Hi, the duct cleaning contractors we supply want a small tracked robot that drives through ventilation ducts, brushes the dirt loose and sucks it up as it goes. They run these machines every day and pay for their own repairs, so a worn track or a dead motor has to be a job for their own workshop with hand tools. Plan on 150 a year.

The ducts run from 450 x 450 to 800 x 800 mm, and the brush has to reach floor, roof and both walls. Seams stand up to 8 mm off the floor. One person lifts the robot in through a hatch, so keep it under 16 kg. It should do at least 10 m/min while it tows its own hose and cable. The operator stands outside and needs to see ahead, behind and the brush itself. Allow for 0.3 kg of dirt and drag on the brush at full reach; on a level floor the robot mustn't tip on its nose. Sooner or later the brush will jam against a beam and whatever raises it will stall. Take 1000 N for that drive, and nothing may bend. Fine dust gets everywhere, so keep it away from the motors and electronics.

It plugs into the console we already sell: 24 V, 240 W in steady work, 21 A for a moment. The vacuum pulls 0.2 bar through a hose with a 63 mm push-on cuff. I'd like it to cost us no more than 2,500 euros to make. We're a sheet-metal and machine shop. There's no money for moulding tools, and our two fitters can't spend their days shimming drives into line.

## Design

**What the duct asks for**

The 450 mm duct sets the width and the 800 mm roof sets the reach. I work with 12.6 kg, or 124 N. Rubber on dusty sheet grips at perhaps 0.65, so the tracks can pull about 80 N, and that has to tow hose and cable. The hard load case is the brush far out in front of a short machine.

A slewing turret would aim the brush sideways, but it adds an axis, a motor and weight up high. I steer the whole robot instead. Four corner rollers let it run along a wall; they make it 365 wide, so the boom then runs 182 from that wall. On such a pass the brush's axis is 190 above the floor, so the floor corner lies √(182² + 190²) = 263 away, and a brush of radius 225 would miss it by 38. The twelve tufts nearest the motor therefore reach about 280, for 16 g more; the next ones reach about 225 and touch the wall. An 800 mm duct takes one pass along each wall and one down the middle, because the nozzle is 356 wide.

**A long brush on a short wheelbase**

The boom hinges on a tower at the rear of the deck, 84 behind the midpoint of the road wheels, and lies forward over the hull. Hinged 84 ahead of that point, boom and actuator, roughly 3.3 kg together, would move forward 168 and shift the centre of mass by 3.3 × 168 / 12.6 = 44 mm. I estimate only 30 mm of margin behind the front road wheels with the boom low, drawn out and loaded, so that layout tips. The drive motors go at the stern for the same reason.

At its full 50 degrees the boom takes the bristles to about 825 drawn in, which barely presses on an 800 roof. Drawn out by 120 they reach about 915. A motor for that movement would cost money and put weight at the wrong end. The duct size is known at the hatch, so the operator sets the length by hand with two wing nuts. The boom is standard 20 mm slotted aluminium rail, sawn and tapped, with two sliding rails under two main ones. An acetal slider guides each tail, and a stop nut ends the way out.

**Raising it, and stalling**

Drawn out and level, the pivot carries 0.81 kg at 690 mm, 0.87 kg at 500 and 1.2 kg at 260, about 12.8 N m. A gearmotor on the pivot would need a brake to hold that. A linear actuator with a self-locking screw holds without one. Its lever is shortest with the boom down, 49 mm, so it needs about 260 N of its 1000 N.

At a 1000 N stall the lever is at most 62 mm, which gives 62 N m at the pivot. With the end of the brush core blocked, 47 N m of that bends the boom at the rod's eye. Half on each rail, over a section modulus of 0.73 cm³, makes 32 MPa. The 6 mm actuator pins see 1000 / (2 × 28) = 18 MPa in shear, and about 150 in bending. The tower is pulled forward with 985 N at 69 above the deck, and each post hangs on one M5 screw 10 mm from its tipping edge: 985 × 69 / 20 = 3.4 kN. Those two screws are therefore class 10.9. A 5 mm stainless doubler under the deck closes the thrust between actuator and tower, so the 3 mm deck sheet doesn't have to.

In service the robot would tip well before 1000 N, at an estimated 305 N. The controller stops the lift and backs it off at 275 N, read as 0.92 A. Screw friction blurs that reading, so an accelerometer also stops the lift once the hull pitches by 0.5 degrees.

**Tracks that line themselves up**

Each track is a bought double-sided 8 mm timing belt, 30 wide, on a stock 22-tooth pulley. A moulded track would need a tool. At 65 rpm it runs 65 × 22 × 8 = 11.4 m/min. If one track had to deliver all 80 N, it would need 80 × 0.028 = 2.2 N m; the gearmotor is rated at 3 and peaks at 6, and the coupling takes 9.

Two straight motors of 104 end to end would need 208 across a hull that is 198 inside. Right-angle heads let them lie lengthwise, side by side. The bearing housing is also the motor mount: its turned seats and pilot locate the motor, the bearing and the inner side plate, so nobody shims anything. A dowel spacer and the bogie pin locate the outer plate, which carries the shaft's second bearing. A cantilevered shaft would need that bearing where the coupling sits.

Two road wheels a side ride on rockers, sprung in pitch. The front springs are fitted 1 mm shorter. At 27 N/mm, four springs and 43 mm of lever, that gives about 4.6 N m against the boom's weight and keeps the hull near level. A spring-loaded idler takes up belt slack.

The side plates are 3 mm stainless, laser cut, with the carrying handles part of the inner ones. The hull is one folded aluminium tub closed by those plates, a frame and two bars. Wheels are turned acetal, which needs no tool.

**Air, dust and wires**

The nozzle is a bought 360 mm floor tool, strapped into a printed housing that also takes the hose cuff. A sealed nozzle at 0.2 bar would pull down with 20 kPa × 0.013 m² = 260 N, twice the robot's weight, so the front lip is notched to bleed air. Wheels and ramped skids carry the nozzle over seams.

The deck sits on a foam gasket with a washer at each screw, so the screws clamp metal. Shaft seals, sealed bearings and silicone at the seams do the rest. The brush motor and the lift actuator stand outside all that, in the dust, so both are bought dust-tight to IP65, shaft and rod included. With its shaft the brush motor may weigh 0.85 kg, which allows 0.125 for the sealing. More would eat into the tipping margin, and sooner into the lift's, which needs 260 N and is stopped at 275. The lift is to be tested with that motor and the long bristles. Three cameras look ahead, back and at the brush. Every outside lead ends in a keyed plug on the deck, and a coiled lead follows the boom out to the brush motor. Three boards inside hold the fuses, controller and motor bridges.

**Building and repairing it**

One inner side plate first, with springs and rockers; then bars, frame, tub and the other inner plate; then drives, sprockets and idlers. The belt goes on with the idler jacked back, before the road wheels, and the outer plate closes the side. Boards, deck with tower, boom, brush and nozzle follow. A track change reverses this on one side: outer plate and road wheels off. A drive motor needs the sprocket, shaft and deck off as well. I accept both jobs for having the shaft held at both ends. Nozzle and housing come off together by four screws.

**Against the brief**

- 450 mm duct: met, 365 wide.
- Floor, walls and 800 mm roof: met, about 915 drawn out, and the longest bristles bend about 90 on the floor. The floor corners are within reach by size: they lie 263 from the brush's axis on a pass along a wall, and the longest bristles reach about 280, which leaves 17 for wear and a gap at the rollers. Whether they spring out into the corner is to be tested, and so is the brush motor with the extra drag. The upper corners are to be tested.
- 8 mm seams: clear by size, as the skids ramp from 6 to 11; the pull to climb them with hose in tow is to be tested. Anything above 11 hits the nozzle's square wall.
- Under 16 kg: 12.6 estimated, to be weighed. I expect the first build to come out a kilogram or so heavier.
- 10 m/min: 11.4 at the motors' rated speed; with hose and cable in tow, to be tested.
- No tipping with 0.3 kg on the brush: holds on my estimate, but about 7 N more at the brush tips it, and hose pull isn't counted. To be tested; if it tips, the stern needs ballast. In that pose the nozzle's lips may also lift by about 1 mm; the front springs must then be squeezed further.
- 1000 N stall: rails, pins and post screws hold by calculation: 32 MPa against a yield of about 170, 150 against about 190, and 3.4 kN against 11.8 at break. The folded clevises, bridge, deck, motor plate, brush motor shaft and brush core are to be proof-loaded.
- Views behind and of the brush: met, a camera each. Ahead: clear with the boom up; with it low the brush turns before the camera, which must move if a test shows the duct hidden.
- Dust: the brush motor and the lift actuator are bought dust-tight, to IP65; the hull is to be tested.
- 24 V, 240 W, 21 A: met. Tracks 3 A, brush 4, lamps and cameras about 1 make 8 A, or 192 W, and the lift adds 0.9 A while it runs; the current limits keep the peak near 19 A.
- 0.2 bar and 63 mm cuff: the cuff fits by size, 1 mm tight on ridges of 64; pick-up is to be tested, and so is the down-pull that the notches leave.
- Hand-tool repair: met for tracks, motors, brush and leads. The pressed bushes need a vice and a reamer. Both bearings are pressed on the drive shaft; their fits must let a hand puller free them.
- Daily use: the life of belts, bristles and bushes is to be shown by an endurance run.
- No moulding tools: met. No shimming: the shafts meet within 0.12, to be checked against what the coupling allows. 150 a year: three a week; the fitters' hours are still to be worked out.
- 2,500 euros: not costed; quotes are needed before release. The hand-set boom, bought belts and floor tool, flat laser-cut plates and motors without encoders serve it.

design.py (build123d, millimetres) builds the pieces and their assembly, and ends with product, the parts list, where each made piece names the folder of its shop programs. Its other words: bodies: what moves as one, the first standing still; joins: how the copies of a body hold; joints: a tree, each at 0 in the pose drawn; stops: copies that meet at the end of a range; loops: pins that close a linkage; couples: gears, screws, belts and cables; rolls: how it runs on the floor; springs: their two ends; cables: drawn only; order: each copy with the way it comes from, and how far; show: about six seconds of the product at work; along: threaded on before the wire is fixed; yearly: how many are made in a year; spec: the ratings, loads, sizes and flows of such a product; drives: what moves each axis; tools: tool points with their payload. Part 1 of 3:

FILE: design.py
"""Tracked duct cleaning robot: a sprung crawler with a lifting, telescopic brush boom and a floor nozzle at the stern.

The brush end is -x, the robot's left side is -y, and x = 0 lies at the bogie pins.
"""

from collections import defaultdict
from math import acos, atan2, cos, degrees, hypot, pi, radians, sin, tan

from build123d import *


# ---------------------------------------------------------------- standards
SHEET = 3
CLEAR = {3: 3.4, 4: 4.5, 5: 5.5, 8: 9}
PITCH, FINE_PITCH = {3: 0.5, 4: 0.7, 5: 0.8, 8: 1.25}, 1
TAP_DRILL = {3: 2.5, 4: 3.3, 5: 4.2, 8: 6.8}
LEAD_IN = 0.5
BALL_608, BALL_6900, BALL_F688 = (8, 12.5, 22, 7), (10, 13.8, 22, 6), (8, 10.6, 16, 5)  # bore, inner ring, outside, width
F688_FLANGE, F688_SEAT = (18, 1.1), BALL_F688[2] - 0.01
SEAT_608 = BALL_608[2] / 2 - 0.04  # radius of a 608 bearing's press seat in acetal
PILOT_PLAY = 0.4  # round a pilot in a laser-cut hole
REGISTER_PLAY = 0.03  # round a turned pilot in a bored or reamed hole
WASHER = {5: (5.3, 10, 1), 8: (8.4, 16, 1.6)}  # ISO 7089: bore, outside, thickness
PIN_FLOAT = 0.5
KEY, KEY_L, KEY_DEPTHS = 4, 20, (2.5, 1.8)  # DIN 6885 A, 4 x 4: depth in the shaft and in the hub
E_CLIP = {5: (11, 0.7), 6: (12, 0.7), 8: (16, 1)}  # DIN 6799, by groove: outside, thickness

# ---------------------------------------------------------------- hull
HULL_FRONT, HULL_REAR, HULL_Y = -174, 164, 99
HULL_MID = (HULL_FRONT + HULL_REAR) / 2
BELLY_Z, DECK_Z = 54, 116
FLOOR_Z, CEILING_Z = BELLY_Z + SHEET, DECK_Z - SHEET
PANEL_Y = HULL_Y - 0.2
BEND_R = 3
FRAME_T, FRAME_SIDE, FRAME_END, FRAME_Z = 8, 14, 10, 108
FRAME_LENGTH = HULL_REAR - HULL_FRONT - 2 * SHEET
BAR, BAR_Z = 10, 68
END_X = [HULL_FRONT + SHEET + BAR / 2, HULL_REAR - SHEET - BAR / 2]
FRAME_SIDE_X = [END_X[0], HULL_MID, END_X[1]]
SIDE_SCREWS = [(x, FRAME_Z) for x in FRAME_SIDE_X] + [(x, BAR_Z) for x in END_X]
WALL_SCREW_Y = 80
WALL_SCREWS = [(s * WALL_SCREW_Y, z) for s in (-1, 1) for z in (BAR_Z, FRAME_Z)]
SIDE_THREAD = 10
GASKET_T = 1.5  # squeezed to the 1 of the washers that lie in it
EDGE_Y = HULL_Y - 6
ARM_SCREW_X = (138, 153)  # from the hull's middle
DECK_SCREWS = [(HULL_MID + e * 89, s * EDGE_Y) for e in (-1, 1) for s in (-1, 1)]
ARM_SCREWS = [(HULL_MID + e * x, s * EDGE_Y) for e in (-1, 1) for s in (-1, 1) for x in ARM_SCREW_X]
HANDLE = [(83, DECK_Z - 1, 4), (60, 157, 6)]
HANDLE_WINDOW = [(54, 120, 2), (41, 142, 5)]
HANDLE_HOLES = [(x, 150) for x in (-52, 0, 52)]

# ---------------------------------------------------------------- tracks
GAP = 39  # between the inner and the outer plate
INNER_Y = HULL_Y + SHEET
OUTER_Y = INNER_Y + GAP
TRACK_Y = INNER_Y + GAP / 2
AXLE_Z, SPROCKET_X, IDLER_X = 83, 128, -133.5
PLATE_FRONT, PLATE_REAR, PLATE_H = -172, 161, 62
PLATE_LOW = AXLE_Z - PLATE_H / 2
CHEVRONS, CHEVRON_X, CHEVRON_Z, CHEVRON_PITCH, CHEVRON_SIZE, CHEVRON_SLOT = 11, -69, 81, 12.2, 10, 5
SPACERS = [(-87, 96), (-86, 73), (91, 73)]
DOWEL_SPACER = (91, 96)
SPACER_D, SPACER_ENDS = 12, [(5, 10), (8, 15)]  # thread and depth at the hull, and at the outer plate
DOWEL_D, DOWEL_SEATS, DOWEL_PILOT_L, DOWEL_PLAY = 13, (7, 10), 2.5, 0.06  # its pilots stand in reamed seats of both plates
DOWEL_L, DOWEL_ENDS = GAP + 2 * DOWEL_PILOT_L, [(size, depth + DOWEL_PILOT_L) for size, depth in SPACER_ENDS]
TRACK_W, TRACK_TEETH, TRACK_TOOTH = 30, 93, (2.6, 0.7, 4)  # HTD 8M, double-sided: half width, land and tip from the pitch line
GUIDE_GROOVE, GUIDE_RIB = 6, (5, 2.8)  # along the middle of the inner teeth; width and height of the rib on a road wheel
SPROCKET_TEETH, SPROCKET_W = 22, 31
SPROCKET_PITCH_R = SPROCKET_TEETH * 8 / (2 * pi)
SPROCKET_D, GROOVE_R, GROOVE_AT = 54.6, 2.9, 26.6  # HTD 8M pulley
FLANGE_D, FLANGE_T = 60, 1  # of a stock 22-8M pulley
IDLER_D, IDLER_W, IDLER_RIM, IDLER_RIM_D = 48, 35, 2, 58
WHEEL_X, WHEEL_D, WHEEL_W = 83, 50, 28
WHEEL_Z = WHEEL_D / 2 + 2 * TRACK_TOOTH[2]
WHEEL_BORE, AXLE_COLLAR = 18, 11

# bogie: a rocker on the middle pin, held level by four springs
BOGIE_Z, BOGIE_PIN_D, BOGIE_PLAY = 36, 10, 0.5
BOGIE_SEAT, BOGIE_BUSH_D, BOGIE_BUSH_L = 13, 15, GAP / 2 + SHEET - 0.3  # holes for the bush in plate and rocker
ROCKER_SPAN = GAP - 2 * (BOGIE_PLAY + SHEET)
ROCKER_LOW, ROCKER_BOSS, ROCKER_SEAT = 11, 13, 25
TIES, TIE_D, TIE_ENDS = [(e * 53, 18.5) for e in (-1, 1)], 9, [(5, 10)] * 2
TAB = [(32, PLATE_LOW), (27, 23, 7)]
SPRING_X, SPRING_D, SPRING_WIRE, SPRING_COILS, SPRING_FREE = 43, 18, 2.5, 4, 27
SEAT_D, SEAT_T, PEG_W, PEG_L, PEG_TOP = 19, 2, 10, 8, 46.9
TRIM = 1  # pads squeeze the front springs further: their 4.6 N m carry the boom, and keep the hull level and the nozzle's lips on the floor
SPRING_TOP = {-1: PLATE_LOW - SEAT_T - TRIM, 1: PLATE_LOW - SEAT_T}  # front, rear
SPRING_L = {e: top - ROCKER_SEAT - SEAT_T for e, top in SPRING_TOP.items()}
SPRING_OFFSET = (SHEET + BOGIE_PLAY) / 2  # the springs stand midway between plate and rocker
ROCK = {e: -e * degrees((top - PEG_TOP) / (SPRING_X + PEG_W / 2 - 2)) for e, top in SPRING_TOP.items()}  # where the front and the rear peg meet their seats

# tensioner
BLOCK_L, BLOCK_H, BLOCK_OUT, BLOCK_FLANGE, BLOCK_FLANGE_H, BLOCK_SOCKET = 16, 15.5, 18.5, 1.2, 24, 6
BLOCK_IN, BLOCK_SEAT = BLOCK_FLANGE + 0.3, BALL_608[0] + 0.05
IDLER_TRAVEL, IDLER_SLACK = 6, 2
WINDOW_FRONT, WINDOW_REAR, WINDOW_H, WINDOW_NECK = -156, -94, 16, 13
GUIDE_OUT, STOP_OUT, STOP_H = 10, 17, 18  # from the plate's track side
# A pair of springs pushes with 280 N and keeps 165 N in the track: in reverse the idler stands up to 4.6 N m, and gives 2.2 at the peak of 6 N m.
TENSION_D, TENSION_WIRE, TENSION_COILS, TENSION_FREE = 13, 2, 6.5, 36
TENSION_L = WINDOW_REAR - SHEET - IDLER_X - BLOCK_L / 2
COVER_AT, COVER_ROOM, COVER_WALL, COVER_DEPTH = (-115, AXLE_Z), (84, 37), 1.6, 17
COVER_HOLES, COVER_BOSS = [(47.5, 0), (-39, -15.5), (-39, 15.5)], 8
COVER_SCREWS = [(COVER_AT[0] + x, COVER_AT[1] + z) for x, z in COVER_HOLES]
# For a track change, a jack screw in the front wall pushes the inner block back to its stop and holds it there; the outer one is drawn back by its guide screw
JACK_Y, JACK_L, JACK_HOLE, JACK_GAP = INNER_Y - GUIDE_OUT, 25, 6, 0.5
COVER_NOSE, JACK_NUT_SLOT = 14, (5, 8, 12)  # the nose's width; its slot for the jack's nut: long, wide, deep

# track drives: right-angle gearmotors, side by side at the stern against the boom's weight. Each stands by its pilot in the housing of its sprocket shaft's bearing,
# and a dowel spacer sets the outer bearing to that housing: the two shafts meet in the coupling within 0.12
HOUSING_D, HOUSING_FLAT, HOUSING_PILOT, HOUSING_LIP, HOUSING_WINDOW = 45, 20, 25, 1.5, 8
HOUSING_SCREW_R, HOUSING_ANGLES, HOUSING_THREAD, HOUSING_COUNTERBORE = 19, (20, 160, 250, 290), 8, (8, 10)
BEARING_Y, DRIVE_PILOT = HULL_Y - 9.5, 28
SEAL_W = 5
MOTOR_Y, MOTOR_D, MOTOR_PILOT, MOTOR_SCREW_R, MOTOR_SHAFT_D = 55, 42, 25, 17.5, 10
DRIVE_MOTOR_L, BEVEL_HEAD_H, DRIVE_STUB = 104, 40, 15
HOUSING_L, COUPLING_ROOM = HULL_Y - MOTOR_Y, BEARING_Y - HOUSING_LIP - MOTOR_Y
COUPLING_D, COUPLING_L, COUPLING_HUB = 25, 26, 10
COUPLING_Y = MOTOR_Y + DRIVE_STUB - COUPLING_HUB
COUPLING_SCREWS = (COUPLING_HUB / 2, COUPLING_L - COUPLING_HUB / 2)
SHAFT_D, SHAFT_COLLAR, SHAFT_FLAT, SHAFT_Y = 12, 15, 0.5, COUPLING_Y + COUPLING_L - COUPLING_HUB
SHAFT_STEPS = [y - SHAFT_Y for y in (BEARING_Y + BALL_6900[3], INNER_Y + 0.5, TRACK_Y - SPROCKET_W / 2 - FLANGE_T, OUTER_Y - F688_FLANGE[1] - 0.4, OUTER_Y + SHEET + 0.5)]
KEY_AT, KEY_FLOOR = TRACK_Y - SHAFT_Y, SHAFT_D / 2 - KEY_DEPTHS[0]
ON_FLAT = MOTOR_SHAFT_D / 2 - SHAFT_FLAT
MOTOR_SCREWS = [(MOTOR_SCREW_R * cos(radians(a)), MOTOR_SCREW_R * sin(radians(a))) for a in (45, 135, 225, 315)]

# ---------------------------------------------------------------- guide rollers
ROLLER_AT, ROLLER_D, ROLLER_W, ROLLER_LIP = (193.5, 162.5), 40, 10, 1.2  # from the hull's middle
ARM_W, ARM_T, ARM_ROOT, ARM_KNEE, ARM_TIP = 18, 4, 130, (162, 177), 11
SLEEVE_D, SLEEVE_FOOT = 11, 2
SLEEVE_L = SLEEVE_FOOT + BALL_608[3] - 0.2

# ---------------------------------------------------------------- tower and boom (u along the boom from its pivot, w square to it)
RAIL, RAIL_Y, RAIL_SLOT, RAIL_LIP, RAIL_ROOM, RAIL_CORE, RAIL_THREAD = 20, 36, 6.2, 1.8, 11, 7.8, 16  # 20 series, slot 6
PIVOT_X, PIVOT_Z, BOOM_ANGLE = 84, 185, 22.5
POST_H, POST_SCREW_Z = 54, (129, 158)
NOTCH_W, NOTCH_Z = 40, 146
BOOM_PIN_D, BOOM_BUSH_D, BUSH_FLANGE, BUSH_PRESS = 8, 10, (14, 1), 0.06
KNUCKLE_L, KNUCKLE_W, KNUCKLE_SLOT, KNUCKLE_BASE = 16, RAIL - 2 * BUSH_FLANGE[1] - 0.4, 11, 6
KNUCKLE_EAR = (KNUCKLE_W - KNUCKLE_SLOT) / 2
MAIN_END = 337  # on the rail's axis; the end is mitred 45 degrees
SLIDE_U, SLIDE_L, SLIDE_PLAY, SLIDE_TRAVEL = 46, 410, 0.3, 120  # play and travel
SLIDE_W = -RAIL - SLIDE_PLAY
TAIL_T = 4
SLIDE_IN = SLIDE_U - TAIL_T - KNUCKLE_L
CLAMP_U, CLAMP_SCREW_U, WING_U = (293, 346), (301, 324), 320
BRIDGE_T, BRIDGE_U, BRIDGE_SCREW_U, BRIDGE_MID_U = 5, (172, 231), (180, 223), (182, 221)
NUT_L, T_BOLT_L = 10, 12
FACE_U, MOTOR_PLATE_T, BRUSH_W = SLIDE_U + SLIDE_L, 4, -15
BRUSH_MOTOR_L, BRUSH_STUB = 112, 25
FOOT_X, FOOT_Y, FOOT_T = (35, 105), HULL_Y - FRAME_SIDE - 1, 5
FOOT_SCREWS = [(x, s * 76) for x in (43, 97) for s in (-1, 1)]

# lift actuator: 155 between its eyes when shut, 50 stroke
FOOT_EYE, ROD_EYE = (38, 143), (198, -21)  # x, z on the deck; u, w on the boom
SHUT, STROKE, EYE_D, ROD_D = 155, 50, 6, 20
GEARBOX, GEARBOX_W, CAN_OFFSET, CAN_END, CAN_BOSS, TUBE_END = (12, 38), 38, 40, 99, (12, 2), 135
LEAD_BOSS = (22, 9, 4)  # on the gearbox: from the rear eye, across, high
CLEVIS_T, CLEVIS_IN, CLEVIS_BOSS = 2, 21, 9
CLEVIS_X, CLEVIS_SCREW_X, ROD_CLEVIS_U = (42, 72), (49, 65), (175, 228)
SOLE_X, SOLE_Y, SOLE_Z = (32, 72), 30, DECK_Z + CLEVIS_T  # the plate under the deck clevis
SOLE_SCREWS = [(x, s * 22) for x in (42, 62) for s in (-1, 1)]

# ---------------------------------------------------------------- brush
CORE_U, CORE_D, CORE_L = FACE_U + 7, 30, 274
HUB_D, HUB_L, HUB_SCREW, HUB_PRESS = 20, 20, 12, 0.1
TUFT_D, TUFT_ROOT, TUFT_DRILLED, TUFT_ROWS, TUFT_FIRST, TUFT_PITCH = 6, 9, 10, 6, 32, 17
TUFTS = [(276, 24, 9), (232, 29, 6), (208, 32, 6), (172, 34, 6), (128, 36, 5), (88, 38, 5), (48, 40, 5)]  # length, forward lean, spread; two rings of each. The first reach a radius of 280, for the floor corners
TUFT_HOLES = [(ring // 2, TUFT_FIRST + (ring + row % 2 / 2) * TUFT_PITCH, row * 360 / TUFT_ROWS) for ring in range(2 * len(TUFTS)) for row in range(TUFT_ROWS)]
TIP_D, TIP_L, TIP_ROOT = 12, 28, 8
BRISTLE = 1.3

# ---------------------------------------------------------------- suction
PORT_Z, PORT_D, PORT_BORE, PORT_X, PORT_PITCH = 53, 64, 36, (228, 248), 2.5
BOX_END, BOX_Y, BOX_Z, BOX_CORNER = 224, 48, (70, 94), 4
PORT_NECK, APRON_BLEND = 60, 4
COLLAR_X, COLLAR_D, COLLAR_SLITS, COLLAR_SLIT, ARCH_R = (204, 218), 44, 6, (1.5, 13), 26
BAND_W, BAND_T, BAND_SLOTS, BAND_SLOT = 12, 0.7, range(-60, 5, 8), (1.3, 7)
LUG_L, LUG_W, LUG_H, LUG_Y, LUG_Z, LUG_PLAY, LUG_THREAD = 48, 20, 15, 34, BOX_Z[0] + 4, 0.3, 8  # two lugs on the stern carry the housing
LUG_END_HOLES, LUG_UNDER_HOLES = (-5, 5), (31, 43)  # across and along a lug
LUG_SCREWS = [(s * LUG_Y + y, LUG_Z + LUG_H / 2) for s in (-1, 1) for y in LUG_END_HOLES]
NOZZLE_X, NOZZLE_Y, NOZZLE_LOW, NOZZLE_TOP, NOZZLE_CROWN = (139, 188), 178, 11, (35, 50), 40
NOZZLE_MID = sum(NOZZLE_X) / 2
NOZZLE_WALL, DRAFT, SKID = 2.5, 1, (5, 6)  # half length and height of a skid's sole; its ramps rise at 19 degrees
RECESS_W, RECESS_Y, RECESS_Z = 31, (45, 163), 26
NECK_D, NECK_PLAY, NECK_SPIGOT, ELBOW_X = 38, 0.3, 24, 185  # the neck of a 38 mm floor tool, and how far it goes into the port
NECK_END = COLLAR_X[1] + NECK_SPIGOT
LIP_L, LIP_T, LIP_OFFSET, LIP_BEAD, LIP_BEAD_Z, LIP_RAIL = 350, 2, 20.8, 3.6, 14.5, 7
CASTOR_D, CASTOR_W, CASTOR_Y, CASTOR_PIN = 26, 9, 170.5, 4
CASTOR_Z = CASTOR_D / 2 + 5  # only the rubber lips reach the floor; wheels and skids lift the nozzle over what stands 5 to 11 high

# ---------------------------------------------------------------- electrics
SOCKET_X, SOCKET_D, SOCKET_SCREW = 126, 20, 11
SOCKET_SCREWS = [(SOCKET_X + e * SOCKET_SCREW, s * SOCKET_SCREW) for e in (-1, 1) for s in (-1, 1)]
DECK_SOCKETS = {"brush": (62, -55, 12), "lift": (46, 56, 12), "boom camera": (82, -74, 8), "handle": (82, 74, 8)}  # x, y, thread
PLUG_SIZE = {12: (15, 30), 8: (10, 22)}  # by thread: across, and high above the deck
ANGLED_Z, ANGLED_L, ANGLED_TURN = 19, 22, -70  # the lift's plug: height and length of its outlet, which points into the tower
THIN_LEAD, HARNESS_X, HARNESS_Y = 2.5, 21, 45
HARNESS_SCREWS = [(HARNESS_X, s * HARNESS_Y) for s in (-1, 1)]
CONVERTER_H = 14
CONVERTER_SCREWS = [(-144, s * 45) for s in (-1, 1)]
CAMERA_D, CAMERA_FLAT, FRONT_LAMP_Y = 18, 8, 62
FRONT_Z = (BAR_Z + BAR / 2 + FRAME_Z - FRAME_T / 2) / 2  # midway between bar and frame, so that a socket spanner goes over the camera's nut
CLIP_BORE, CLIP_OUT, CLIP_TAB, CLIP_REACH, CAMERA_U = 20, 13.6, 1.6, 18, 188
COIL_D, COIL_WIRE, COIL_TURNS = 20, 5, 44
LEAD_CLIP_U, LEAD_CLIP_REACH, LEAD_CLIP_WALL = 340, 10, 1.5
COIL_PATH = [(328, RAIL_Y - LEAD_CLIP_REACH, -42), (280, 35, -51), (206, 45, -58), (150, 52, -61), (97, 58, -61), (45, 60, -53)]  # u, to the left, w
STRIP_U, STRIP_SIZE, STRIP_PITCH = 419, (70, 19, 1.6), 24
BOARD_T, BOARD_R, BOARD_Z, BOARD_INSET = 1.6, 2, BELLY_Z + 10, 4
CONTROL_SIZE, CONTROL_AT = (100, 78), (-70, -41)
DRIVER_SIZE, DRIVER_AT, DRIVER_TURN = (74, 78), [(-114, 41), (-38, 41)], (0, 180)  # tracks, boom
CONTROL_PLUGS = {"tether power": (43, 4), "tether data": (43, 20), "tether video": (-15, 17.2), "boom power": (27, 32), "boom signal": (43, -16), "track power": (13, 32), "track signal": (-12, 33.4),
                 "brush lamp": (22, -33), "handle lamp": (11, -33), "front lamps": (-28, -33),
                 "converter": (-44, 12), "front camera": (-32, 17.2), "rear camera": (-32, 25.3), "boom camera": (-17, 25.3)}
DRIVER_PLUGS = {"power": (30, 17.5), "signal": (31, -14), "motor A": (-28, 17), "motor B": (-28, -17)}

# the controller's limits
RATED_AMPS, OVERLOAD, RESTART, WINDING_SECONDS = {"track": 1.5, "brush": 4}, 1.05, 0.7, 60
LIFT_IDLE_AMPS, LIFT_NEWTONS_AN_AMP, LIFT_STOP_NEWTONS, LIFT_STOP_DEGREES = 0.32, 460, 275, 0.5


def board_holes(size, at=(0, 0)):
    return [(at[0] + e * (size[0] / 2 - BOARD_INSET), at[1] + s * (size[1] / 2 - BOARD_INSET)) for e in (-1, 1) for s in (-1, 1)]


STANDOFFS = board_holes(CONTROL_SIZE, CONTROL_AT) + [p for at in DRIVER_AT for p in board_holes(DRIVER_SIZE, at)]

# ================================================================ sketching aids
X, Y, Z = Vector(1, 0, 0), Vector(0, 1, 0), Vector(0, 0, 1)
UP, DOWN = (Align.CENTER, Align.CENTER, Align.MIN), (Align.CENTER, Align.CENTER, Align.MAX)


def outline(*corners):
    """A face through corners (x, y) or (x, y, radius)."""
    if sum(a[0] * b[1] - b[0] * a[1] for a, b in zip(corners, corners[1:] + corners[:1])) < 0:
        corners = corners[::-1]
    with BuildSketch() as face:
        Polygon(*[c[:2] for c in corners], align=None)
        for x, y, radius in [c for c in corners if len(c) == 3]:
            fillet(face.vertices().sort_by_distance((x, y, 0))[0], radius)
    return face.sketch


def both_sides(half):
    """Corners of the +x half, followed by their mirror images."""
    return [*half, *[(-c[0], *c[1:]) for c in half[::-1]]]


def between(x0, x1, y0, y1, radius=0):
    return outline(*[(x, y, radius) if radius else (x, y) for x, y in ((x0, y0), (x1, y0), (x1, y1), (x0, y1))])


def tangent(point, centre, radius, turn):
    """Where a line from point touches the circle; turn 1 is anticlockwise from the point as seen from the centre."""
    dx, dy = point[0] - centre[0], point[1] - centre[1]
    a = atan2(dy, dx) + turn * acos(radius / hypot(dx, dy))
    return centre[0] + radius * cos(a), centre[1] + radius * sin(a)


def polar(radius, angles, centre=(0, 0)):
    return [(centre[0] + radius * cos(radians(a)), centre[1] + radius * sin(radians(a))) for a in angles]


def circles(points, d, mode=Mode.SUBTRACT):
    with Locations(*points):
        Circle(d / 2, mode=mode)


def bore(at, along, d, depth):
    with Locations(Plane(at, z_dir=along)):
        Cylinder(d / 2, depth, align=UP, mode=Mode.SUBTRACT)


def tapped(at, along, size, depth):
    """A blind thread, drilled three pitches deeper."""
    bore(at, along, size, depth)
    bore(at, along, TAP_DRILL[size], depth + 3 * PITCH[size])


def turned(*profile):
    """Revolves corners (radius, z) about z."""
    revolve(Plane.XZ * outline(*profile), Axis.Z)


def rod(d, z0, z1, lead=LEAD_IN):
    turned((0, z0), (d / 2 - lead, z0), (d / 2, z0 + lead), (d / 2, z1 - lead), (d / 2 - lead, z1), (0, z1))


def socket(af, top, depth):
    with BuildSketch(Plane.XY.offset(top)) as key:
        RegularPolygon(af / 2, 6, major_radius=False)
    extrude(key.sketch, -depth, mode=Mode.SUBTRACT)


def hexagon(af, z0, height):
    with BuildSketch(Plane.XY.offset(z0)) as nut:
        RegularPolygon(af / 2, 6, major_radius=False)
    extrude(nut.sketch, height)


# ================================================================ hull
def make_hull_tub():
    with BuildPart() as tub:
        with BuildSketch(Plane.XZ):
            add(outline((HULL_FRONT, CEILING_Z), (HULL_FRONT, BELLY_Z, BEND_R + SHEET), (HULL_REAR, BELLY_Z, BEND_R + SHEET), (HULL_REAR, CEILING_Z),
                        (HULL_REAR - SHEET, CEILING_Z), (HULL_REAR - SHEET, FLOOR_Z, BEND_R), (HULL_FRONT + SHEET, FLOOR_Z, BEND_R), (HULL_FRONT + SHEET, CEILING_Z)))
        extrude(amount=PANEL_Y, both=True)
        with BuildSketch(Plane.XY.offset(BELLY_Z)):
            circles(STANDOFFS, 4.2, Mode.ADD)  # for M3 self-clinching standoffs
        extrude(amount=SHEET, mode=Mode.SUBTRACT)
        with BuildSketch(Plane.YZ.offset(HULL_FRONT)):
            circles([(0, FRONT_Z)], CAMERA_D + PILOT_PLAY, Mode.ADD)
            add(between(-CAMERA_D, CAMERA_D, BELLY_Z, FRONT_Z - CAMERA_FLAT - PILOT_PLAY / 2), mode=Mode.SUBTRACT)  # a flat keeps the camera upright
            circles(WALL_SCREWS, CLEAR[4], Mode.ADD)
            circles([(s * FRONT_LAMP_Y, FRONT_Z) for s in (-1, 1)], 10.4, Mode.ADD)
            circles([(s * JACK_Y, AXLE_Z) for s in (-1, 1)], JACK_HOLE, Mode.ADD)
        extrude(amount=SHEET, mode=Mode.SUBTRACT)
        with BuildSketch(Plane.YZ.offset(HULL_REAR - SHEET)):
            circles(WALL_SCREWS + LUG_SCREWS, CLEAR[4], Mode.ADD)
        extrude(amount=SHEET, mode=Mode.SUBTRACT)
    return tub.part


def deck_ring(hole):
    with BuildSketch() as ring:
        with Locations((HULL_MID, 0)):
            RectangleRounded(FRAME_LENGTH, 2 * HULL_Y, 1)
            RectangleRounded(FRAME_LENGTH - 2 * FRAME_END, 2 * (HULL_Y - FRAME_SIDE), 4, mode=Mode.SUBTRACT)
        circles(DECK_SCREWS + ARM_SCREWS, hole)
    return ring.sketch


def make_deck_frame():
    with BuildPart() as frame:
        extrude(deck_ring(5), FRAME_T / 2, both=True)
        for s in (-1, 1):
            for x in FRAME_SIDE_X:
                tapped((x, s * HULL_Y, 0), -s * Y, 4, SIDE_THREAD)
            for x in END_X:
                bore((x - FRAME_END / 2, s * WALL_SCREW_Y, 0), X, 4, FRAME_END)
    return frame.part


def make_deck_gasket():
    """Holds a washer under each deck screw, so that the screws clamp metal; the seal runs inboard of them"""
    with BuildPart() as gasket:
        with BuildSketch():
            add(deck_ring(WASHER[5][1]))
            with Locations(*[(x, y * HULL_Y / EDGE_Y) for x, y in DECK_SCREWS + ARM_SCREWS]):
                Rectangle(7, 7, mode=Mode.SUBTRACT)
        extrude(amount=GASKET_T)
    return gasket.part


def make_cross_bar():
    with BuildPart() as bar:
        Box(BAR, 2 * HULL_Y, BAR)
        for s in (-1, 1):
            tapped((0, s * HULL_Y, 0), -s * Y, 4, SIDE_THREAD)
            bore((-BAR / 2, s * WALL_SCREW_Y, 0), X, 4, BAR)
    return bar.part


POST_SCREWS = [(PIVOT_X, s * RAIL_Y) for s in (-1, 1)]
CLEVIS_SCREWS = [(x, 0) for x in CLEVIS_SCREW_X]


def make_deck():
    with BuildPart() as deck:
        with BuildSketch():
            add(between(HULL_FRONT, HULL_REAR, -PANEL_Y, PANEL_Y, 1.5))
            circles(DECK_SCREWS + ARM_SCREWS + CLEVIS_SCREWS, CLEAR[5])
            circles(POST_SCREWS, CLEAR[5])
            circles(CONVERTER_SCREWS + FOOT_SCREWS + SOLE_SCREWS + HARNESS_SCREWS, CLEAR[4])
            circles(SOCKET_SCREWS, CLEAR[3])
            circles([(SOCKET_X, 0)], SOCKET_D + 0.4)
            for x, y, size in DECK_SOCKETS.values():
                circles([(x, y)], size + 2 * PILOT_PLAY)
        extrude(amount=SHEET)
    return deck.part


def make_tower_doubler():
    """Lies under the deck, closes the actuator's thrust between its clevis and the posts, and leads the boom's moment out to the frame's screws"""
    with BuildPart() as plate:
        with BuildSketch():
            add(between(*FOOT_X, -FOOT_Y, FOOT_Y, 5))
            circles(POST_SCREWS, CLEAR[5])
            circles(CLEVIS_SCREWS, 5)
            circles(FOOT_SCREWS + SOLE_SCREWS, 4)
            for x, y, size in DECK_SOCKETS.values():
                circles([(x, y)], size)
        extrude(amount=FOOT_T)
    return plate.part


# ================================================================ track frames
HOUSING_SCREWS = polar(HOUSING_SCREW_R, HOUSING_ANGLES, (SPROCKET_X, AXLE_Z))


def track_plate(body, end):
    """What both plates of a track share: bogie tab, spring pegs, tensioner window, and the holes for the spacers' inner (0) or outer (1) end."""
    step = IDLER_X + BLOCK_L / 2 + IDLER_TRAVEL
    with BuildSketch() as plate:
        add(body)
        add(outline(*both_sides([(TAB[0][0], AXLE_Z), *TAB])))
        for e in (-1, 1):
            add(between(e * SPRING_X - PEG_W / 2, e * SPRING_X + PEG_W / 2, PLATE_LOW - PEG_L, AXLE_Z, 1.5))
        add(between(-SPRING_X - SEAT_D / 2, 0, PLATE_LOW - TRIM, AXLE_Z))
        add(between(WINDOW_FRONT, step, AXLE_Z - WINDOW_H / 2, AXLE_Z + WINDOW_H / 2), mode=Mode.SUBTRACT)
        add(between(step - 1, WINDOW_REAR, AXLE_Z - WINDOW_NECK / 2, AXLE_Z + WINDOW_NECK / 2), mode=Mode.SUBTRACT)  # its shoulders end the block's travel
        circles(SPACERS, CLEAR[SPACER_ENDS[end][0]])
        circles([DOWEL_SPACER], DOWEL_SEATS[end])
        circles([(0, BOGIE_Z)], BOGIE_SEAT)
    return plate.sketch


def make_outer_plate():
    x, z, size, slot = CHEVRON_X, CHEVRON_Z, CHEVRON_SIZE, CHEVRON_SLOT
    chevron = outline((x, z), (x + size, z - size), (x + size + slot, z - size), (x + slot, z), (x + size + slot, z + size), (x + size, z + size))
    body = Pos((PLATE_FRONT + PLATE_REAR) / 2, AXLE_Z) * SlotOverall(PLATE_REAR - PLATE_FRONT, PLATE_H)
    with BuildPart() as plate:
        with BuildSketch():
            add(track_plate(body, 1))
            with Locations(*[(k * CHEVRON_PITCH, 0) for k in range(CHEVRONS)]):
                add(chevron, mode=Mode.SUBTRACT)
            circles([(SPROCKET_X, AXLE_Z)], F688_SEAT)  # seat of an F688 bearing
        extrude(amount=SHEET)
    return plate.part


def make_inner_plate():
    top = HANDLE[0][1]
    body = outline((HULL_FRONT, PLATE_LOW, 3), (HULL_REAR, PLATE_LOW, 3), (HULL_REAR, top, 2), *both_sides(HANDLE), (HULL_FRONT, top, 2))
    with BuildPart() as plate:
        with BuildSketch():
            add(track_plate(body, 0))
            add(outline(*both_sides(HANDLE_WINDOW)), mode=Mode.SUBTRACT)
            circles(HANDLE_HOLES, CLEAR[5])
            circles(SIDE_SCREWS, CLEAR[4])
            circles([(SPROCKET_X, AXLE_Z)], HOUSING_PILOT)
            circles(HOUSING_SCREWS, CLEAR[3])
            circles(COVER_SCREWS, 3)
        extrude(amount=SHEET)
    return plate.part


def tapped_ends(length, ends):
    """Threads (size, depth) in the lower and the upper end of a rod; their drills meet in the middle."""
    for (size, depth), z, way in zip(ends, (0, length), (Z, -Z)):
        bore((0, 0, z), way, TAP_DRILL[size], length / 2 + 1)
        bore((0, 0, z), way, size, depth)


def make_track_spacer():
    with BuildPart() as spacer:
        rod(SPACER_D, 0, GAP, 0.3)
        tapped_ends(GAP, SPACER_ENDS)
    return spacer.part


def dowel_end(seat):
    """One end of the dowel spacer, as (radius, depth)."""
    r = (seat - DOWEL_PLAY) / 2
    return [(r - 0.3, 0), (r, 0.3), (r, DOWEL_PILOT_L), (DOWEL_D / 2, DOWEL_PILOT_L)]


def make_dowel_spacer():
    """With the bogie pin, it sets the outer plate to the inner one"""
    inner, outer = map(dowel_end, DOWEL_SEATS)
    with BuildPart() as spacer:
        turned((0, 0), *inner, *[(r, DOWEL_L - depth) for r, depth in outer[::-1]], (0, DOWEL_L))
        tapped_ends(DOWEL_L, DOWEL_ENDS)
    return spacer.part


def make_rocker():
    axle = (WHEEL_X, WHEEL_Z)
    heel, throat = (62, ROCKER_LOW), (SPRING_X + 12, ROCKER_SEAT)
    half = [(6, 17.5, 3), (17, ROCKER_LOW, 3), (*heel, 8), tangent(heel, axle, ROCKER_BOSS, 1), tangent(throat, axle, ROCKER_BOSS, -1), throat,
            (SPRING_X - 11, ROCKER_SEAT), (29, 33, 3), (18, BOGIE_Z + 12, 6)]
    with BuildPart() as rocker:
        with BuildSketch():
            add(outline(*both_sides(half)))
            circles([(e * WHEEL_X, WHEEL_Z) for e in (-1, 1)], 2 * ROCKER_BOSS, Mode.ADD)
            for e in (-1, 1):  # pegs guide the springs, and meet the upper seats at the end of the travel
                add(between(e * SPRING_X - PEG_W / 2, e * SPRING_X + PEG_W / 2, ROCKER_SEAT - 4, PEG_TOP, 1.5))
            circles(TIES + [(e * WHEEL_X, WHEEL_Z) for e in (-1, 1)], CLEAR[5])
            circles([(0, BOGIE_Z)], BOGIE_BUSH_D)
        extrude(amount=SHEET)
    return rocker.part


def make_rocker_tie():
    with BuildPart() as tie:
        rod(TIE_D, 0, ROCKER_SPAN, 0.3)
        tapped_ends(ROCKER_SPAN, TIE_ENDS)
    return tie.part


def bogie_bush_profile():
    """Its outside, from the plate's far face on z = 0: seat, journal and collar."""
    seat, journal, collar, step = (BOGIE_SEAT + BUSH_PRESS) / 2, BOGIE_BUSH_D / 2 - 0.04, BOGIE_BUSH_D / 2 + 1, 2 * SHEET + BOGIE_PLAY + 0.3
    return [(seat - 0.3, 0), (seat, 0.3), (seat, SHEET), (journal - 0.3, SHEET), (journal, SHEET + 0.3), (journal, step), (collar, step), (collar, BOGIE_BUSH_L)]


def make_bogie_bush():
    """Pressed through the rocker into its plate while a vice holds the springs, so that plate, springs and rocker stay one unit, also at a track change. It is reamed again after pressing"""
    r = BOGIE_PIN_D / 2
    with BuildPart() as bush:
        turned(*bogie_bush_profile(), (r + LEAD_IN, BOGIE_BUSH_L), (r, BOGIE_BUSH_L - LEAD_IN), (r, 0.3), (r + 0.3, 0))
    return bush.part


def pin_profile(d, grip, groove, head):
    """A clevis pin with an E-clip groove, free in reamed holes: its head stands on z = 0, its shank points to -z."""
    r, z = d / 2 - 0.02, -grip - PIN_FLOAT
    end = z - E_CLIP[groove][1] - 0.05
    return [(0, head[1]), (head[0] / 2 - 0.4, head[1]), (head[0] / 2, head[1] - 0.4), (head[0] / 2, 0), (r, 0), (r, z), (groove / 2, z), (groove / 2, end),
            (r, end), (r, end - 1.6), (r - 0.4, end - 2), (0, end - 2)]


PINS = {"Bogie pin": (BOGIE_PIN_D, GAP + 2 * SHEET, 8, (15, 2.5)),
        "Boom pin": (BOOM_PIN_D, RAIL + 2 * SHEET, 6, (11, 2)),
        "Actuator pin": (EYE_D, CLEVIS_IN + 2 * CLEVIS_T, 5, (10, 2))}  # diameter, grip, groove, head


def make_bogie_pin():
    with BuildPart() as pin:
        turned(*pin_profile(*PINS["Bogie pin"]))
    return pin.part


def make_spring_seat():
    with BuildPart() as seat:
        with BuildSketch():
            Circle(SEAT_D / 2)
            with Locations((0, SPRING_OFFSET)):
                Rectangle(PEG_W + 0.6, SHEET + 0.5, mode=Mode.SUBTRACT)
        extrude(amount=SEAT_T)
    return seat.part


def coil_spring(d, wire, length):
    with BuildPart() as spring:
        Cylinder(d / 2, length, align=UP)
        Hole(d / 2 - wire)
    return spring.part


def make_bogie_spring():
    return coil_spring(SPRING_D, SPRING_WIRE, SPRING_L[1])


def make_front_bogie_spring():
    """The same spring, fitted shorter."""
    return coil_spring(SPRING_D, SPRING_WIRE, SPRING_L[-1])


def make_tension_spring():
    return coil_spring(TENSION_D, TENSION_WIRE, TENSION_L)


def wheel_profile(width, tread):
    """A wheel about z with a seat for a 608 bearing in each face; tread: its outer corners above the middle plane."""
    seat, floor = SEAT_608, width / 2 - BALL_608[3]
    half = [(WHEEL_BORE / 2, floor), (seat, floor), (seat, width / 2 - LEAD_IN), (seat + LEAD_IN, width / 2), *tread]
    return [*half, *[(r, -z) for r, z in half[::-1]]]


def road_wheel_tread():
    r, face, (rib, high) = WHEEL_D / 2, WHEEL_W / 2, GUIDE_RIB
    return [(r - 1, face), (r, face - 1), (r, rib / 2), (r + high - 0.8, rib / 2), (r + high, rib / 2 - 0.8)]


def make_road_wheel():
    with BuildPart() as wheel:
        turned(*wheel_profile(WHEEL_W, road_wheel_tread()))
    return wheel.part


def make_idler():
    rim, face = IDLER_RIM_D / 2, IDLER_W / 2
    with BuildPart() as idler:
        turned(*wheel_profile(IDLER_W, [(rim, face), (rim, face - IDLER_RIM), (IDLER_D / 2, face - IDLER_RIM)]))
    return idler.part


def axle_profile(length, width):
    """An axle from z = 0 whose collar lies between the two 608 bearings of a wheel of that width."""
    r, journal = BALL_608[0] / 2, (length - width) / 2 + BALL_608[3] + 0.05
    half = [(0, 0), (r - 0.3, 0), (r, 0.3), (r, journal), (AXLE_COLLAR / 2, journal)]
    return [*half, *[(radius, length - z) for radius, z in half[::-1]]]


IDLER_AXLE_L = GAP + 2 * (BLOCK_SOCKET - BLOCK_IN)


def make_wheel_axle():
    with BuildPart() as axle:
        turned(*axle_profile(ROCKER_SPAN, WHEEL_W))
        tapped_ends(ROCKER_SPAN, TIE_ENDS)
    return axle.part


def make_idler_axle():
    with BuildPart() as axle:
        turned(*axle_profile(IDLER_AXLE_L, IDLER_W))
    return axle.part


def make_tension_block():
    with BuildPart() as block:
        Box(BLOCK_L, BLOCK_FLANGE_H, BLOCK_FLANGE, align=UP)
        Box(BLOCK_L, BLOCK_H, BLOCK_OUT, align=UP)
        bore((0, 0, 0), Z, BLOCK_SEAT, BLOCK_SOCKET)
        bore((-BLOCK_L / 2, 0, BLOCK_IN + GUIDE_OUT), X, 5, BLOCK_L)
    return block.part


def make_spring_stop():
    tongue = WINDOW_NECK / 2 - 0.2
    with BuildPart() as stop:
        with BuildSketch():
            add(outline(*both_sides([(tongue, 0), (tongue, SHEET), (STOP_H / 2, SHEET), (STOP_H / 2, STOP_OUT - 5), (STOP_H / 2 - 5, STOP_OUT)])))
            circles([(0, GUIDE_OUT)], CLEAR[5])
        extrude(amount=SHEET)
    return stop.part


COVER_FRONT = -COVER_ROOM[0] / 2 - COVER_WALL


def make_tensioner_cover():
    """Shuts the inner plate's window against dust, from inside the hull; its rim lies on z = 0. Its nose reaches to the front wall, and holds the jack screw's nut"""
    (length, height), (slot_l, slot_w, slot_depth), nose = COVER_ROOM, JACK_NUT_SLOT, HULL_FRONT + SHEET + JACK_GAP - COVER_AT[0]
    with BuildPart() as cover:
        with BuildSketch():
            RectangleRounded(length + 2 * COVER_WALL, height + 2 * COVER_WALL, 2 + COVER_WALL)
            SlotCenterToCenter(2 * COVER_HOLES[0][0], COVER_BOSS)
            add(between(nose, 0, -COVER_NOSE / 2, COVER_NOSE / 2))
            circles(COVER_HOLES, CLEAR[3])
        extrude(amount=COVER_DEPTH)
        with BuildSketch():
            RectangleRounded(length, height, 2)
            circles(COVER_HOLES, COVER_BOSS)
        extrude(amount=COVER_DEPTH - COVER_WALL, mode=Mode.SUBTRACT)
        extrude(between(COVER_FRONT - slot_l, COVER_FRONT, -slot_w / 2, slot_w / 2), slot_depth, mode=Mode.SUBTRACT)
        bore((nose, 0, HULL_Y - JACK_Y), X, CLEAR[5], -nose)
    return cover.part


def toothed_loop(wheels):
    """The track, clockwise round wheels (x, y, pitch radius), with a tooth where it runs onto the first: its outside, its inside, and the floor of its guide groove."""
    normals = []
    for (x0, y0, r0), (x1, y1, r1) in zip(wheels, wheels[1:] + wheels[:1]):
        normals.append(atan2(y1 - y0, x1 - x0) + acos((r0 - r1) / hypot(x1 - x0, y1 - y0)))
    runs = []
    for k, (x, y, r) in enumerate(wheels):
        x1, y1, r1 = wheels[(k + 1) % len(wheels)]
        on, off = normals[k - 1], normals[k]
        runs += [(r * ((on - off) % (2 * pi)), x, y, r, on, True), ((hypot(x1 - x, y1 - y) ** 2 - (r - r1) ** 2) ** 0.5, x, y, r, off, False)]
    length = sum(run[0] for run in runs)

    def point(s, out):
        s %= length
        for run, x, y, r, a, wraps in runs:
            if s <= run + 1e-6:
                a, s = (a - s / r, 0) if wraps else (a, s)
                return x + (r + out) * cos(a) + s * sin(a), y + (r + out) * sin(a) - s * cos(a)
            s -= run

    pitch, (half, land, tip) = length / TRACK_TEETH, TRACK_TOOTH
    teeth = [k * pitch for k in range(TRACK_TEETH)]
    sides = [Wire([edge for s in teeth for edge in (Edge.make_three_point_arc(point(s - half, way * land), point(s, way * tip), point(s + half, way * land)),
                                                    Edge.make_line(point(s + half, way * land), point(s + pitch - half, way * land)))]) for way in (1, -1)]
    return *sides, Wire.make_polygon([point(s + pitch / 2, -land - 0.15) for s in teeth])


def make_track():
    tip = TRACK_TOOTH[2]
    wheels = [(SPROCKET_X, AXLE_Z, SPROCKET_PITCH_R), (WHEEL_X, WHEEL_Z, WHEEL_D / 2 + tip), (-WHEEL_X, WHEEL_Z, WHEEL_D / 2 + tip), (IDLER_X, AXLE_Z, IDLER_D / 2 + tip)]
    outside, inside, groove = toothed_loop(wheels)
    with BuildPart() as track:
        extrude(Face(outside, [inside]), TRACK_W / 2, dir=Z, both=True)
        extrude(Face(groove), GUIDE_GROOVE / 2, dir=Z, both=True, mode=Mode.SUBTRACT)
    return track.part


# ================================================================ track drives
def make_sprocket():
    face, rim = SPROCKET_W / 2, FLANGE_D / 2
    with BuildPart() as sprocket:
        with BuildSketch():
            Circle(SPROCKET_D / 2)
            with PolarLocations(GROOVE_AT + GROOVE_R, SPROCKET_TEETH, 90):
                SlotOverall(4 * GROOVE_R, 2 * GROOVE_R, mode=Mode.SUBTRACT)
        extrude(amount=face, both=True)
        for e in (-1, 1):  # flanges, bevelled to lead the track in
            turned((0, e * face), (rim - 3, e * face), (rim, e * (face + FLANGE_T / 2)), (rim, e * (face + FLANGE_T)), (0, e * (face + FLANGE_T)))
        with BuildSketch():
            Circle(SHAFT_D / 2)
            add(between(-KEY / 2, KEY / 2, 0, SHAFT_D / 2 + KEY_DEPTHS[1]))
        extrude(amount=face + FLANGE_T, both=True, mode=Mode.SUBTRACT)
        bore((0, 0, 0), Y, 5, SPROCKET_D / 2)
    return sprocket.part


def shaft_profile():
    (inner, back, seat, outer, end), small, body, collar, tip = SHAFT_STEPS, BALL_6900[0] / 2, SHAFT_D / 2 - 0.01, SHAFT_COLLAR / 2, BALL_F688[0] / 2
    return [(0, 0), (small - LEAD_IN, 0), (small, LEAD_IN), (small, inner), (body - 0.4, inner), (body, inner + 1), (body, back), (collar, back),
            (collar, seat), (body, seat), (body, outer - 1), (body - 1, outer), (tip, outer), (tip, end - LEAD_IN), (tip - LEAD_IN, end), (0, end)]


KEY_SEAT = Plane((0, KEY_FLOOR, KEY_AT), x_dir=Z, z_dir=Y)


def make_key():
    with BuildPart() as key:
        with BuildSketch():
            SlotOverall(KEY_L, KEY)
        extrude(amount=KEY)
    return key.part


def make_drive_shaft():
    with BuildPart() as shaft:
        turned(*shaft_profile())
        with Locations((0, ON_FLAT + 1, 0)):
            Box(SHAFT_D, 2, COUPLING_HUB, align=UP, mode=Mode.SUBTRACT)
        with BuildSketch(KEY_SEAT):
            SlotOverall(KEY_L, KEY)
        extrude(amount=KEY, mode=Mode.SUBTRACT)
    return shaft.part


HOUSING_WINDOWS = [COUPLING_Y - MOTOR_Y + z for z in COUPLING_SCREWS]


def make_bearing_housing():
    """The gearmotor's face lies on z = 0, with its pilot in the coupling's room; bearing, seal and the pilot for the inner plate are at the far end"""
    r, room, seat, pilot, end = HOUSING_D / 2, DRIVE_PILOT / 2, BALL_6900[2] / 2, (HOUSING_PILOT - REGISTER_PLAY) / 2, HOUSING_L + SHEET
    with BuildPart() as housing:
        turned((room + LEAD_IN, 0), (r - LEAD_IN, 0), (r, LEAD_IN), (r, HOUSING_L), (pilot, HOUSING_L), (pilot, end - LEAD_IN), (pilot - LEAD_IN, end), (seat + LEAD_IN, end), (seat, end - LEAD_IN),
               (seat, COUPLING_ROOM + HOUSING_LIP), (seat - 2, COUPLING_ROOM + HOUSING_LIP), (seat - 2, COUPLING_ROOM), (room, COUPLING_ROOM), (room, LEAD_IN))
        extrude(between(-r, r, HOUSING_FLAT, HOUSING_D), HOUSING_L, mode=Mode.SUBTRACT)  # it passes under the deck frame
        for z in HOUSING_WINDOWS:  # over the coupling's set screws
            bore((0, 0, z), Y, HOUSING_WINDOW, r)
        for x, y in MOTOR_SCREWS:
            bore((x, y, HOUSING_L), -Z, CLEAR[4], HOUSING_L)
            bore((x, y, HOUSING_L), -Z, *HOUSING_COUNTERBORE)
        for x, y in polar(HOUSING_SCREW_R, HOUSING_ANGLES):
            tapped((x, y, HOUSING_L), -Z, 3, HOUSING_THREAD)
    return housing.part


def make_shaft_seal():
    r, outer = SHAFT_D / 2, BALL_6900[2] / 2
    with BuildPart() as seal:
        turned((outer, 0), (outer, SEAL_W), (r + 1, SEAL_W), (r - 0.2, 1.5), (r + 1, 0.5), (r + 2, SEAL_W - 1.5), (outer - 1.5, SEAL_W - 1.5), (outer - 1.5, 0))
    return seal.part


def make_coupling():
    r, inside = COUPLING_D / 2, MOTOR_SHAFT_D / 2
    half = [(0, COUPLING_HUB + 1), (inside, COUPLING_HUB + 1), (inside, LEAD_IN), (inside + LEAD_IN, 0), (r, 0), (r, COUPLING_HUB), (r - 0.5, COUPLING_HUB)]
    with BuildPart() as coupling:
        turned(*half, *[(radius, COUPLING_L - z) for radius, z in half[::-1]])
        for z in COUPLING_SCREWS:
            bore((0, 0, z), Y, 5, r)
    return coupling.part


def gearmotor_outline(gearhead, length):
    """Half section of a 42 mm planetary gearhead and its motor, from the face on z = 0 down."""
    r = MOTOR_D / 2
    seams = [c for z in (-9, -gearhead, 5 - length) for c in ((r, z + 0.5), (r - 0.5, z), (r, z - 0.5))]
    return outline((0, 0), (r, 0), *seams, (r, 1 - length), (r - 1, -length), (7, -length), (7, -length - 2), (0, -length - 2))


def gearmotor_face(pilot):
    """On z = 0: the pilot, and four M4 on a 35 circle."""
    turned((0, 0), (pilot / 2, 0), (pilot / 2, 2), (0, 2))
    bore((0, 0, 2), -Z, MOTOR_SHAFT_D + 0.06, 18)
    for x, y in MOTOR_SCREWS:
        bore((x, y, 0), -Z, 4, 8)


def make_drive_motor():
    """A bevel head with its shaft along z; gearhead and motor lie along its +x"""
    foot = Vector(MOTOR_D / 2, 0, -MOTOR_D / 2)
    with BuildPart() as motor:
        Box(MOTOR_D, BEVEL_HEAD_H, MOTOR_D, align=DOWN)
        fillet(motor.edges().filter_by(Axis.Z).group_by(Axis.X)[0], 4)
        revolve(Plane(foot, x_dir=Y, z_dir=Z) * gearmotor_outline(48, DRIVE_MOTOR_L), Axis(foot, X))
        gearmotor_face(DRIVE_PILOT - REGISTER_PLAY)
    return motor.part


def make_brush_motor():
    with BuildPart() as motor:
        revolve(Plane.XZ * gearmotor_outline(32, BRUSH_MOTOR_L), Axis.Z)
        gearmotor_face(MOTOR_PILOT)
        for x, y in polar(14, (0, 180)):  # sunk screws of the end cap
            bore((x, y, -BRUSH_MOTOR_L), Z, 6, 1.5)
    return motor.part

def motor_shaft(length):
    with BuildPart() as shaft:
        rod(MOTOR_SHAFT_D, -15.9, length)
        with Locations((0, ON_FLAT + 1, 4)):
            Box(MOTOR_SHAFT_D, 2, length, align=UP, mode=Mode.SUBTRACT)
    return shaft.part


def make_drive_motor_shaft():
    return motor_shaft(DRIVE_STUB)


def make_brush_motor_shaft():
    return motor_shaft(BRUSH_STUB)


# ================================================================ guide rollers
def make_guide_arm():
    inner, outer = (ARM_KNEE[0], EDGE_Y + ARM_W / 2), (ARM_KNEE[1], EDGE_Y - ARM_W / 2)
    with BuildPart() as arm:
        with BuildSketch():
            add(outline((ARM_ROOT, outer[1], 2), (*outer, 10), tangent(outer, ROLLER_AT, ARM_TIP, 1), tangent(inner, ROLLER_AT, ARM_TIP, -1), (*inner, 4), (ARM_ROOT, inner[1], 2)))
            circles([ROLLER_AT], 2 * ARM_TIP, Mode.ADD)
            circles([ROLLER_AT, *[(x, EDGE_Y) for x in ARM_SCREW_X]], CLEAR[5])
        extrude(amount=ARM_T)
    return arm.part


def make_guide_roller():
    r, seat = ROLLER_D / 2, SEAT_608
    with BuildPart() as roller:
        turned((WHEEL_BORE / 2, 0), (r - 1, 0), (r, 1), (r, ROLLER_W - 1), (r - 1, ROLLER_W), (seat + LEAD_IN, ROLLER_W), (seat, ROLLER_W - LEAD_IN), (seat, ROLLER_LIP), (WHEEL_BORE / 2, ROLLER_LIP))
    return roller.part


def make_roller_sleeve():
    r, top = BALL_608[0] / 2, SLEEVE_L
    with BuildPart() as sleeve:
        turned((CLEAR[5] / 2, 0), (SLEEVE_D / 2, 0), (SLEEVE_D / 2, SLEEVE_FOOT), (r, SLEEVE_FOOT), (r, top - 0.3), (r - 0.3, top), (CLEAR[5] / 2, top))
    return sleeve.part


# ================================================================ tower and boom
def rail_section():
    """20 series aluminium profile, slot 6, with a 4.2 mm core hole."""
    face, lip, floor, room, slot = RAIL / 2, RAIL / 2 - RAIL_LIP, RAIL_CORE / 2, RAIL_ROOM / 2, RAIL_SLOT / 2
    web = 1.1  # half the diagonal web, measured along a face
    groove = outline(*both_sides([(floor - web, floor), (room, room + web), (room, lip), (slot, lip), (slot, face + 1)]))
    with BuildSketch() as section:
        RectangleRounded(RAIL, RAIL, 1.5)
        with PolarLocations(0, 4):
            add(groove, mode=Mode.SUBTRACT)
        Circle(TAP_DRILL[5] / 2, mode=Mode.SUBTRACT)
    return section.sketch


def make_tower_post():
    with BuildPart() as post:
        extrude(rail_section(), POST_H)
        bore((0, 0, 0), Z, 5, RAIL_THREAD)
    return post.part


def make_main_rail():
    with BuildPart() as rail:
        extrude(Plane.YZ.offset(KNUCKLE_L) * rail_section(), MAIN_END + RAIL - KNUCKLE_L)
        split(bisect_by=Plane((MAIN_END, 0, 0), z_dir=(1, 0, 1)), keep=Keep.BOTTOM)
        bore((KNUCKLE_L, 0, 0), X, 5, RAIL_THREAD)
    return rail.part


def make_sliding_rail():
    with BuildPart() as rail:
        extrude(Plane.YZ * rail_section(), SLIDE_L)
        bore((0, 0, 0), X, 5, RAIL_THREAD)
        bore((SLIDE_L, 0, 0), -X, 5, RAIL_THREAD)
    return rail.part


def make_tower_cheek():
    with BuildPart() as cheek:
        with BuildSketch():
            add(between(-RAIL / 2, RAIL / 2, DECK_Z, PIVOT_Z))
            circles([(0, PIVOT_Z)], RAIL, Mode.ADD)
            circles([(0, PIVOT_Z)], BOOM_PIN_D)
            circles([(0, z) for z in POST_SCREW_Z], CLEAR[5])
        extrude(amount=SHEET)
    return cheek.part


def make_tower_back():
    side, top = RAIL_Y + RAIL / 2, DECK_Z + POST_H
    with BuildPart() as plate:
        with BuildSketch():
            add(outline(*both_sides([(side, DECK_Z), (side, top, 2), (NOTCH_W / 2, top, 2), (NOTCH_W / 2, NOTCH_Z, 6)])))
            circles([(s * RAIL_Y, z) for s in (-1, 1) for z in POST_SCREW_Z], CLEAR[5])
        extrude(amount=SHEET)
    return plate.part


def knuckle_outline():
    with BuildSketch() as side:
        add(between(0, KNUCKLE_L, -RAIL / 2, RAIL / 2))
        Circle(RAIL / 2)
    return side.sketch


def make_knuckle():
    """Turns about z; the rail butts on its +x face."""
    with BuildPart() as knuckle:
        with BuildSketch():
            add(knuckle_outline())
            Circle(BOOM_BUSH_D / 2, mode=Mode.SUBTRACT)
        extrude(amount=KNUCKLE_W / 2, both=True)
        extrude(between(-RAIL, KNUCKLE_L - KNUCKLE_BASE, -RAIL, RAIL), KNUCKLE_SLOT / 2, both=True, mode=Mode.SUBTRACT)
        bore((KNUCKLE_L, 0, 0), -X, CLEAR[5], KNUCKLE_BASE)
    return knuckle.part


def make_boom_bush():
    """Its flange, below z = 0, runs on the cheek and keeps it in the knuckle. A reamer is run through each pair after pressing"""
    r, (flange, thick) = (BOOM_BUSH_D + BUSH_PRESS) / 2, BUSH_FLANGE
    with BuildPart() as bush:
        turned((BOOM_PIN_D / 2, -thick), (flange / 2, -thick), (flange / 2, 0), (r, 0), (r, KNUCKLE_EAR - 0.3), (r - 0.3, KNUCKLE_EAR), (BOOM_PIN_D / 2, KNUCKLE_EAR))
    return bush.part


def make_boom_pin():
    with BuildPart() as pin:
        turned(*pin_profile(*PINS["Boom pin"]))
    return pin.part


BRIDGE_SCREWS = [(u, s * RAIL_Y) for u in BRIDGE_SCREW_U for s in (-1, 1)]


def make_bridge_plate():
    with BuildPart() as plate:
        with BuildSketch():
            add(between(*BRIDGE_U, -RAIL_Y - RAIL / 2, RAIL_Y + RAIL / 2, 2))
            circles(BRIDGE_SCREWS + [(u, 0) for u in BRIDGE_MID_U], CLEAR[5])
        extrude(amount=BRIDGE_T)
    return plate.part


def make_clamp_plate():
    (u0, u1), top, low = CLAMP_U, RAIL / 2, SLIDE_W - RAIL / 2
    with BuildPart() as plate:
        with BuildSketch():
            add(outline((u0, low, 2), (u1, low, 2), (u1, MAIN_END - u1, 2), (MAIN_END - top, top, 2), (u0, top, 2)))
            circles([(u, 0) for u in CLAMP_SCREW_U], CLEAR[5])
            with Locations((WING_U, SLIDE_W)):
                Rectangle(RAIL_SLOT, RAIL_SLOT, mode=Mode.SUBTRACT)  # takes the T-bolt's neck
        extrude(amount=SHEET)
    return plate.part


def make_tail_slider():
    """Screwed to the tail of a sliding rail; its head runs in the lower slot of the main rail."""
    neck, head, under = RAIL_SLOT / 2 - 0.3, RAIL_ROOM / 2 - 0.5, -SLIDE_W - RAIL / 2
    lip = under + RAIL_LIP + 0.3
    with BuildPart() as slider:
        with BuildSketch():
            add(outline(*both_sides([(RAIL / 2 - 0.3, -RAIL / 2, 1.5), (RAIL / 2 - 0.3, under), (neck, under), (neck, lip), (head, lip), (head, lip + 1.4), (head - 2.2, lip + 3.6)])))
            Circle(CLEAR[5] / 2, mode=Mode.SUBTRACT)
        extrude(amount=TAIL_T)
    return slider.part


def make_motor_plate():
    side, rail = RAIL_Y + RAIL / 2, SLIDE_W - BRUSH_W
    with BuildPart() as plate:
        with BuildSketch():
            add(between(-side, side, rail - RAIL / 2, rail + RAIL / 2, 2))
            Circle(MOTOR_D / 2 + 2)
            Circle((MOTOR_PILOT + PILOT_PLAY) / 2, mode=Mode.SUBTRACT)  # the gearmotor's pilot
            circles(MOTOR_SCREWS, CLEAR[4])
            circles([(s * RAIL_Y, rail) for s in (-1, 1)], CLEAR[5])
        extrude(amount=MOTOR_PLATE_T)
    return plate.part


def t_head():
    """What lies in a rail's slot; z = 0 is the rail's face."""
    extrude(Plane.YZ * outline(*both_sides([(2.9, -1), (2.9, -RAIL_LIP), (5, -RAIL_LIP), (5, -3.4), (3, -5.4)])), NUT_L / 2, both=True)


def make_t_nut():
    with BuildPart() as nut:
        t_head()
        with Locations((NUT_L / 2 - 1.3, 0, (RAIL_CORE - RAIL) / 2 + 1)):
            Sphere(1)  # a sprung ball keeps the nut where it is put
        Hole(2.5)
    return nut.part


def make_t_bolt():
    with BuildPart() as bolt:
        t_head()
        rod(5, -2, T_BOLT_L)
        Box(5.8, 5.8, 4)  # square neck, keyed in the clamp plate
    return bolt.part


def make_eye_bolt():
    with BuildPart() as bolt:
        rod(5, -8, 1)
        Cylinder(5.5, 3.5, align=UP)
        with Locations((0, 0, 13)):
            Torus(8.6, 2.4, rotation=(90, 0, 0))
    return bolt.part


# ---------------------------------------------------------------- lift
def clevis_ear(base, eye, square):
    """One ear in side view, from the underside of the base up; square: its +x side runs level from the eye."""
    (x0, x1), knee = base, 3 * CLEVIS_T
    far = [(x1, eye[1] + CLEVIS_BOSS, 3), (eye[0], eye[1] + CLEVIS_BOSS)] if square else [(x1, knee), tangent((x1, knee), eye, CLEVIS_BOSS, 1)]
    with BuildSketch() as ear:
        add(outline((x0, 0), (x1, 0), *far, tangent((x0, knee), eye, CLEVIS_BOSS, -1), (x0, knee)))
        circles([eye], 2 * CLEVIS_BOSS, Mode.ADD)
        circles([eye], EYE_D)
    return ear.sketch
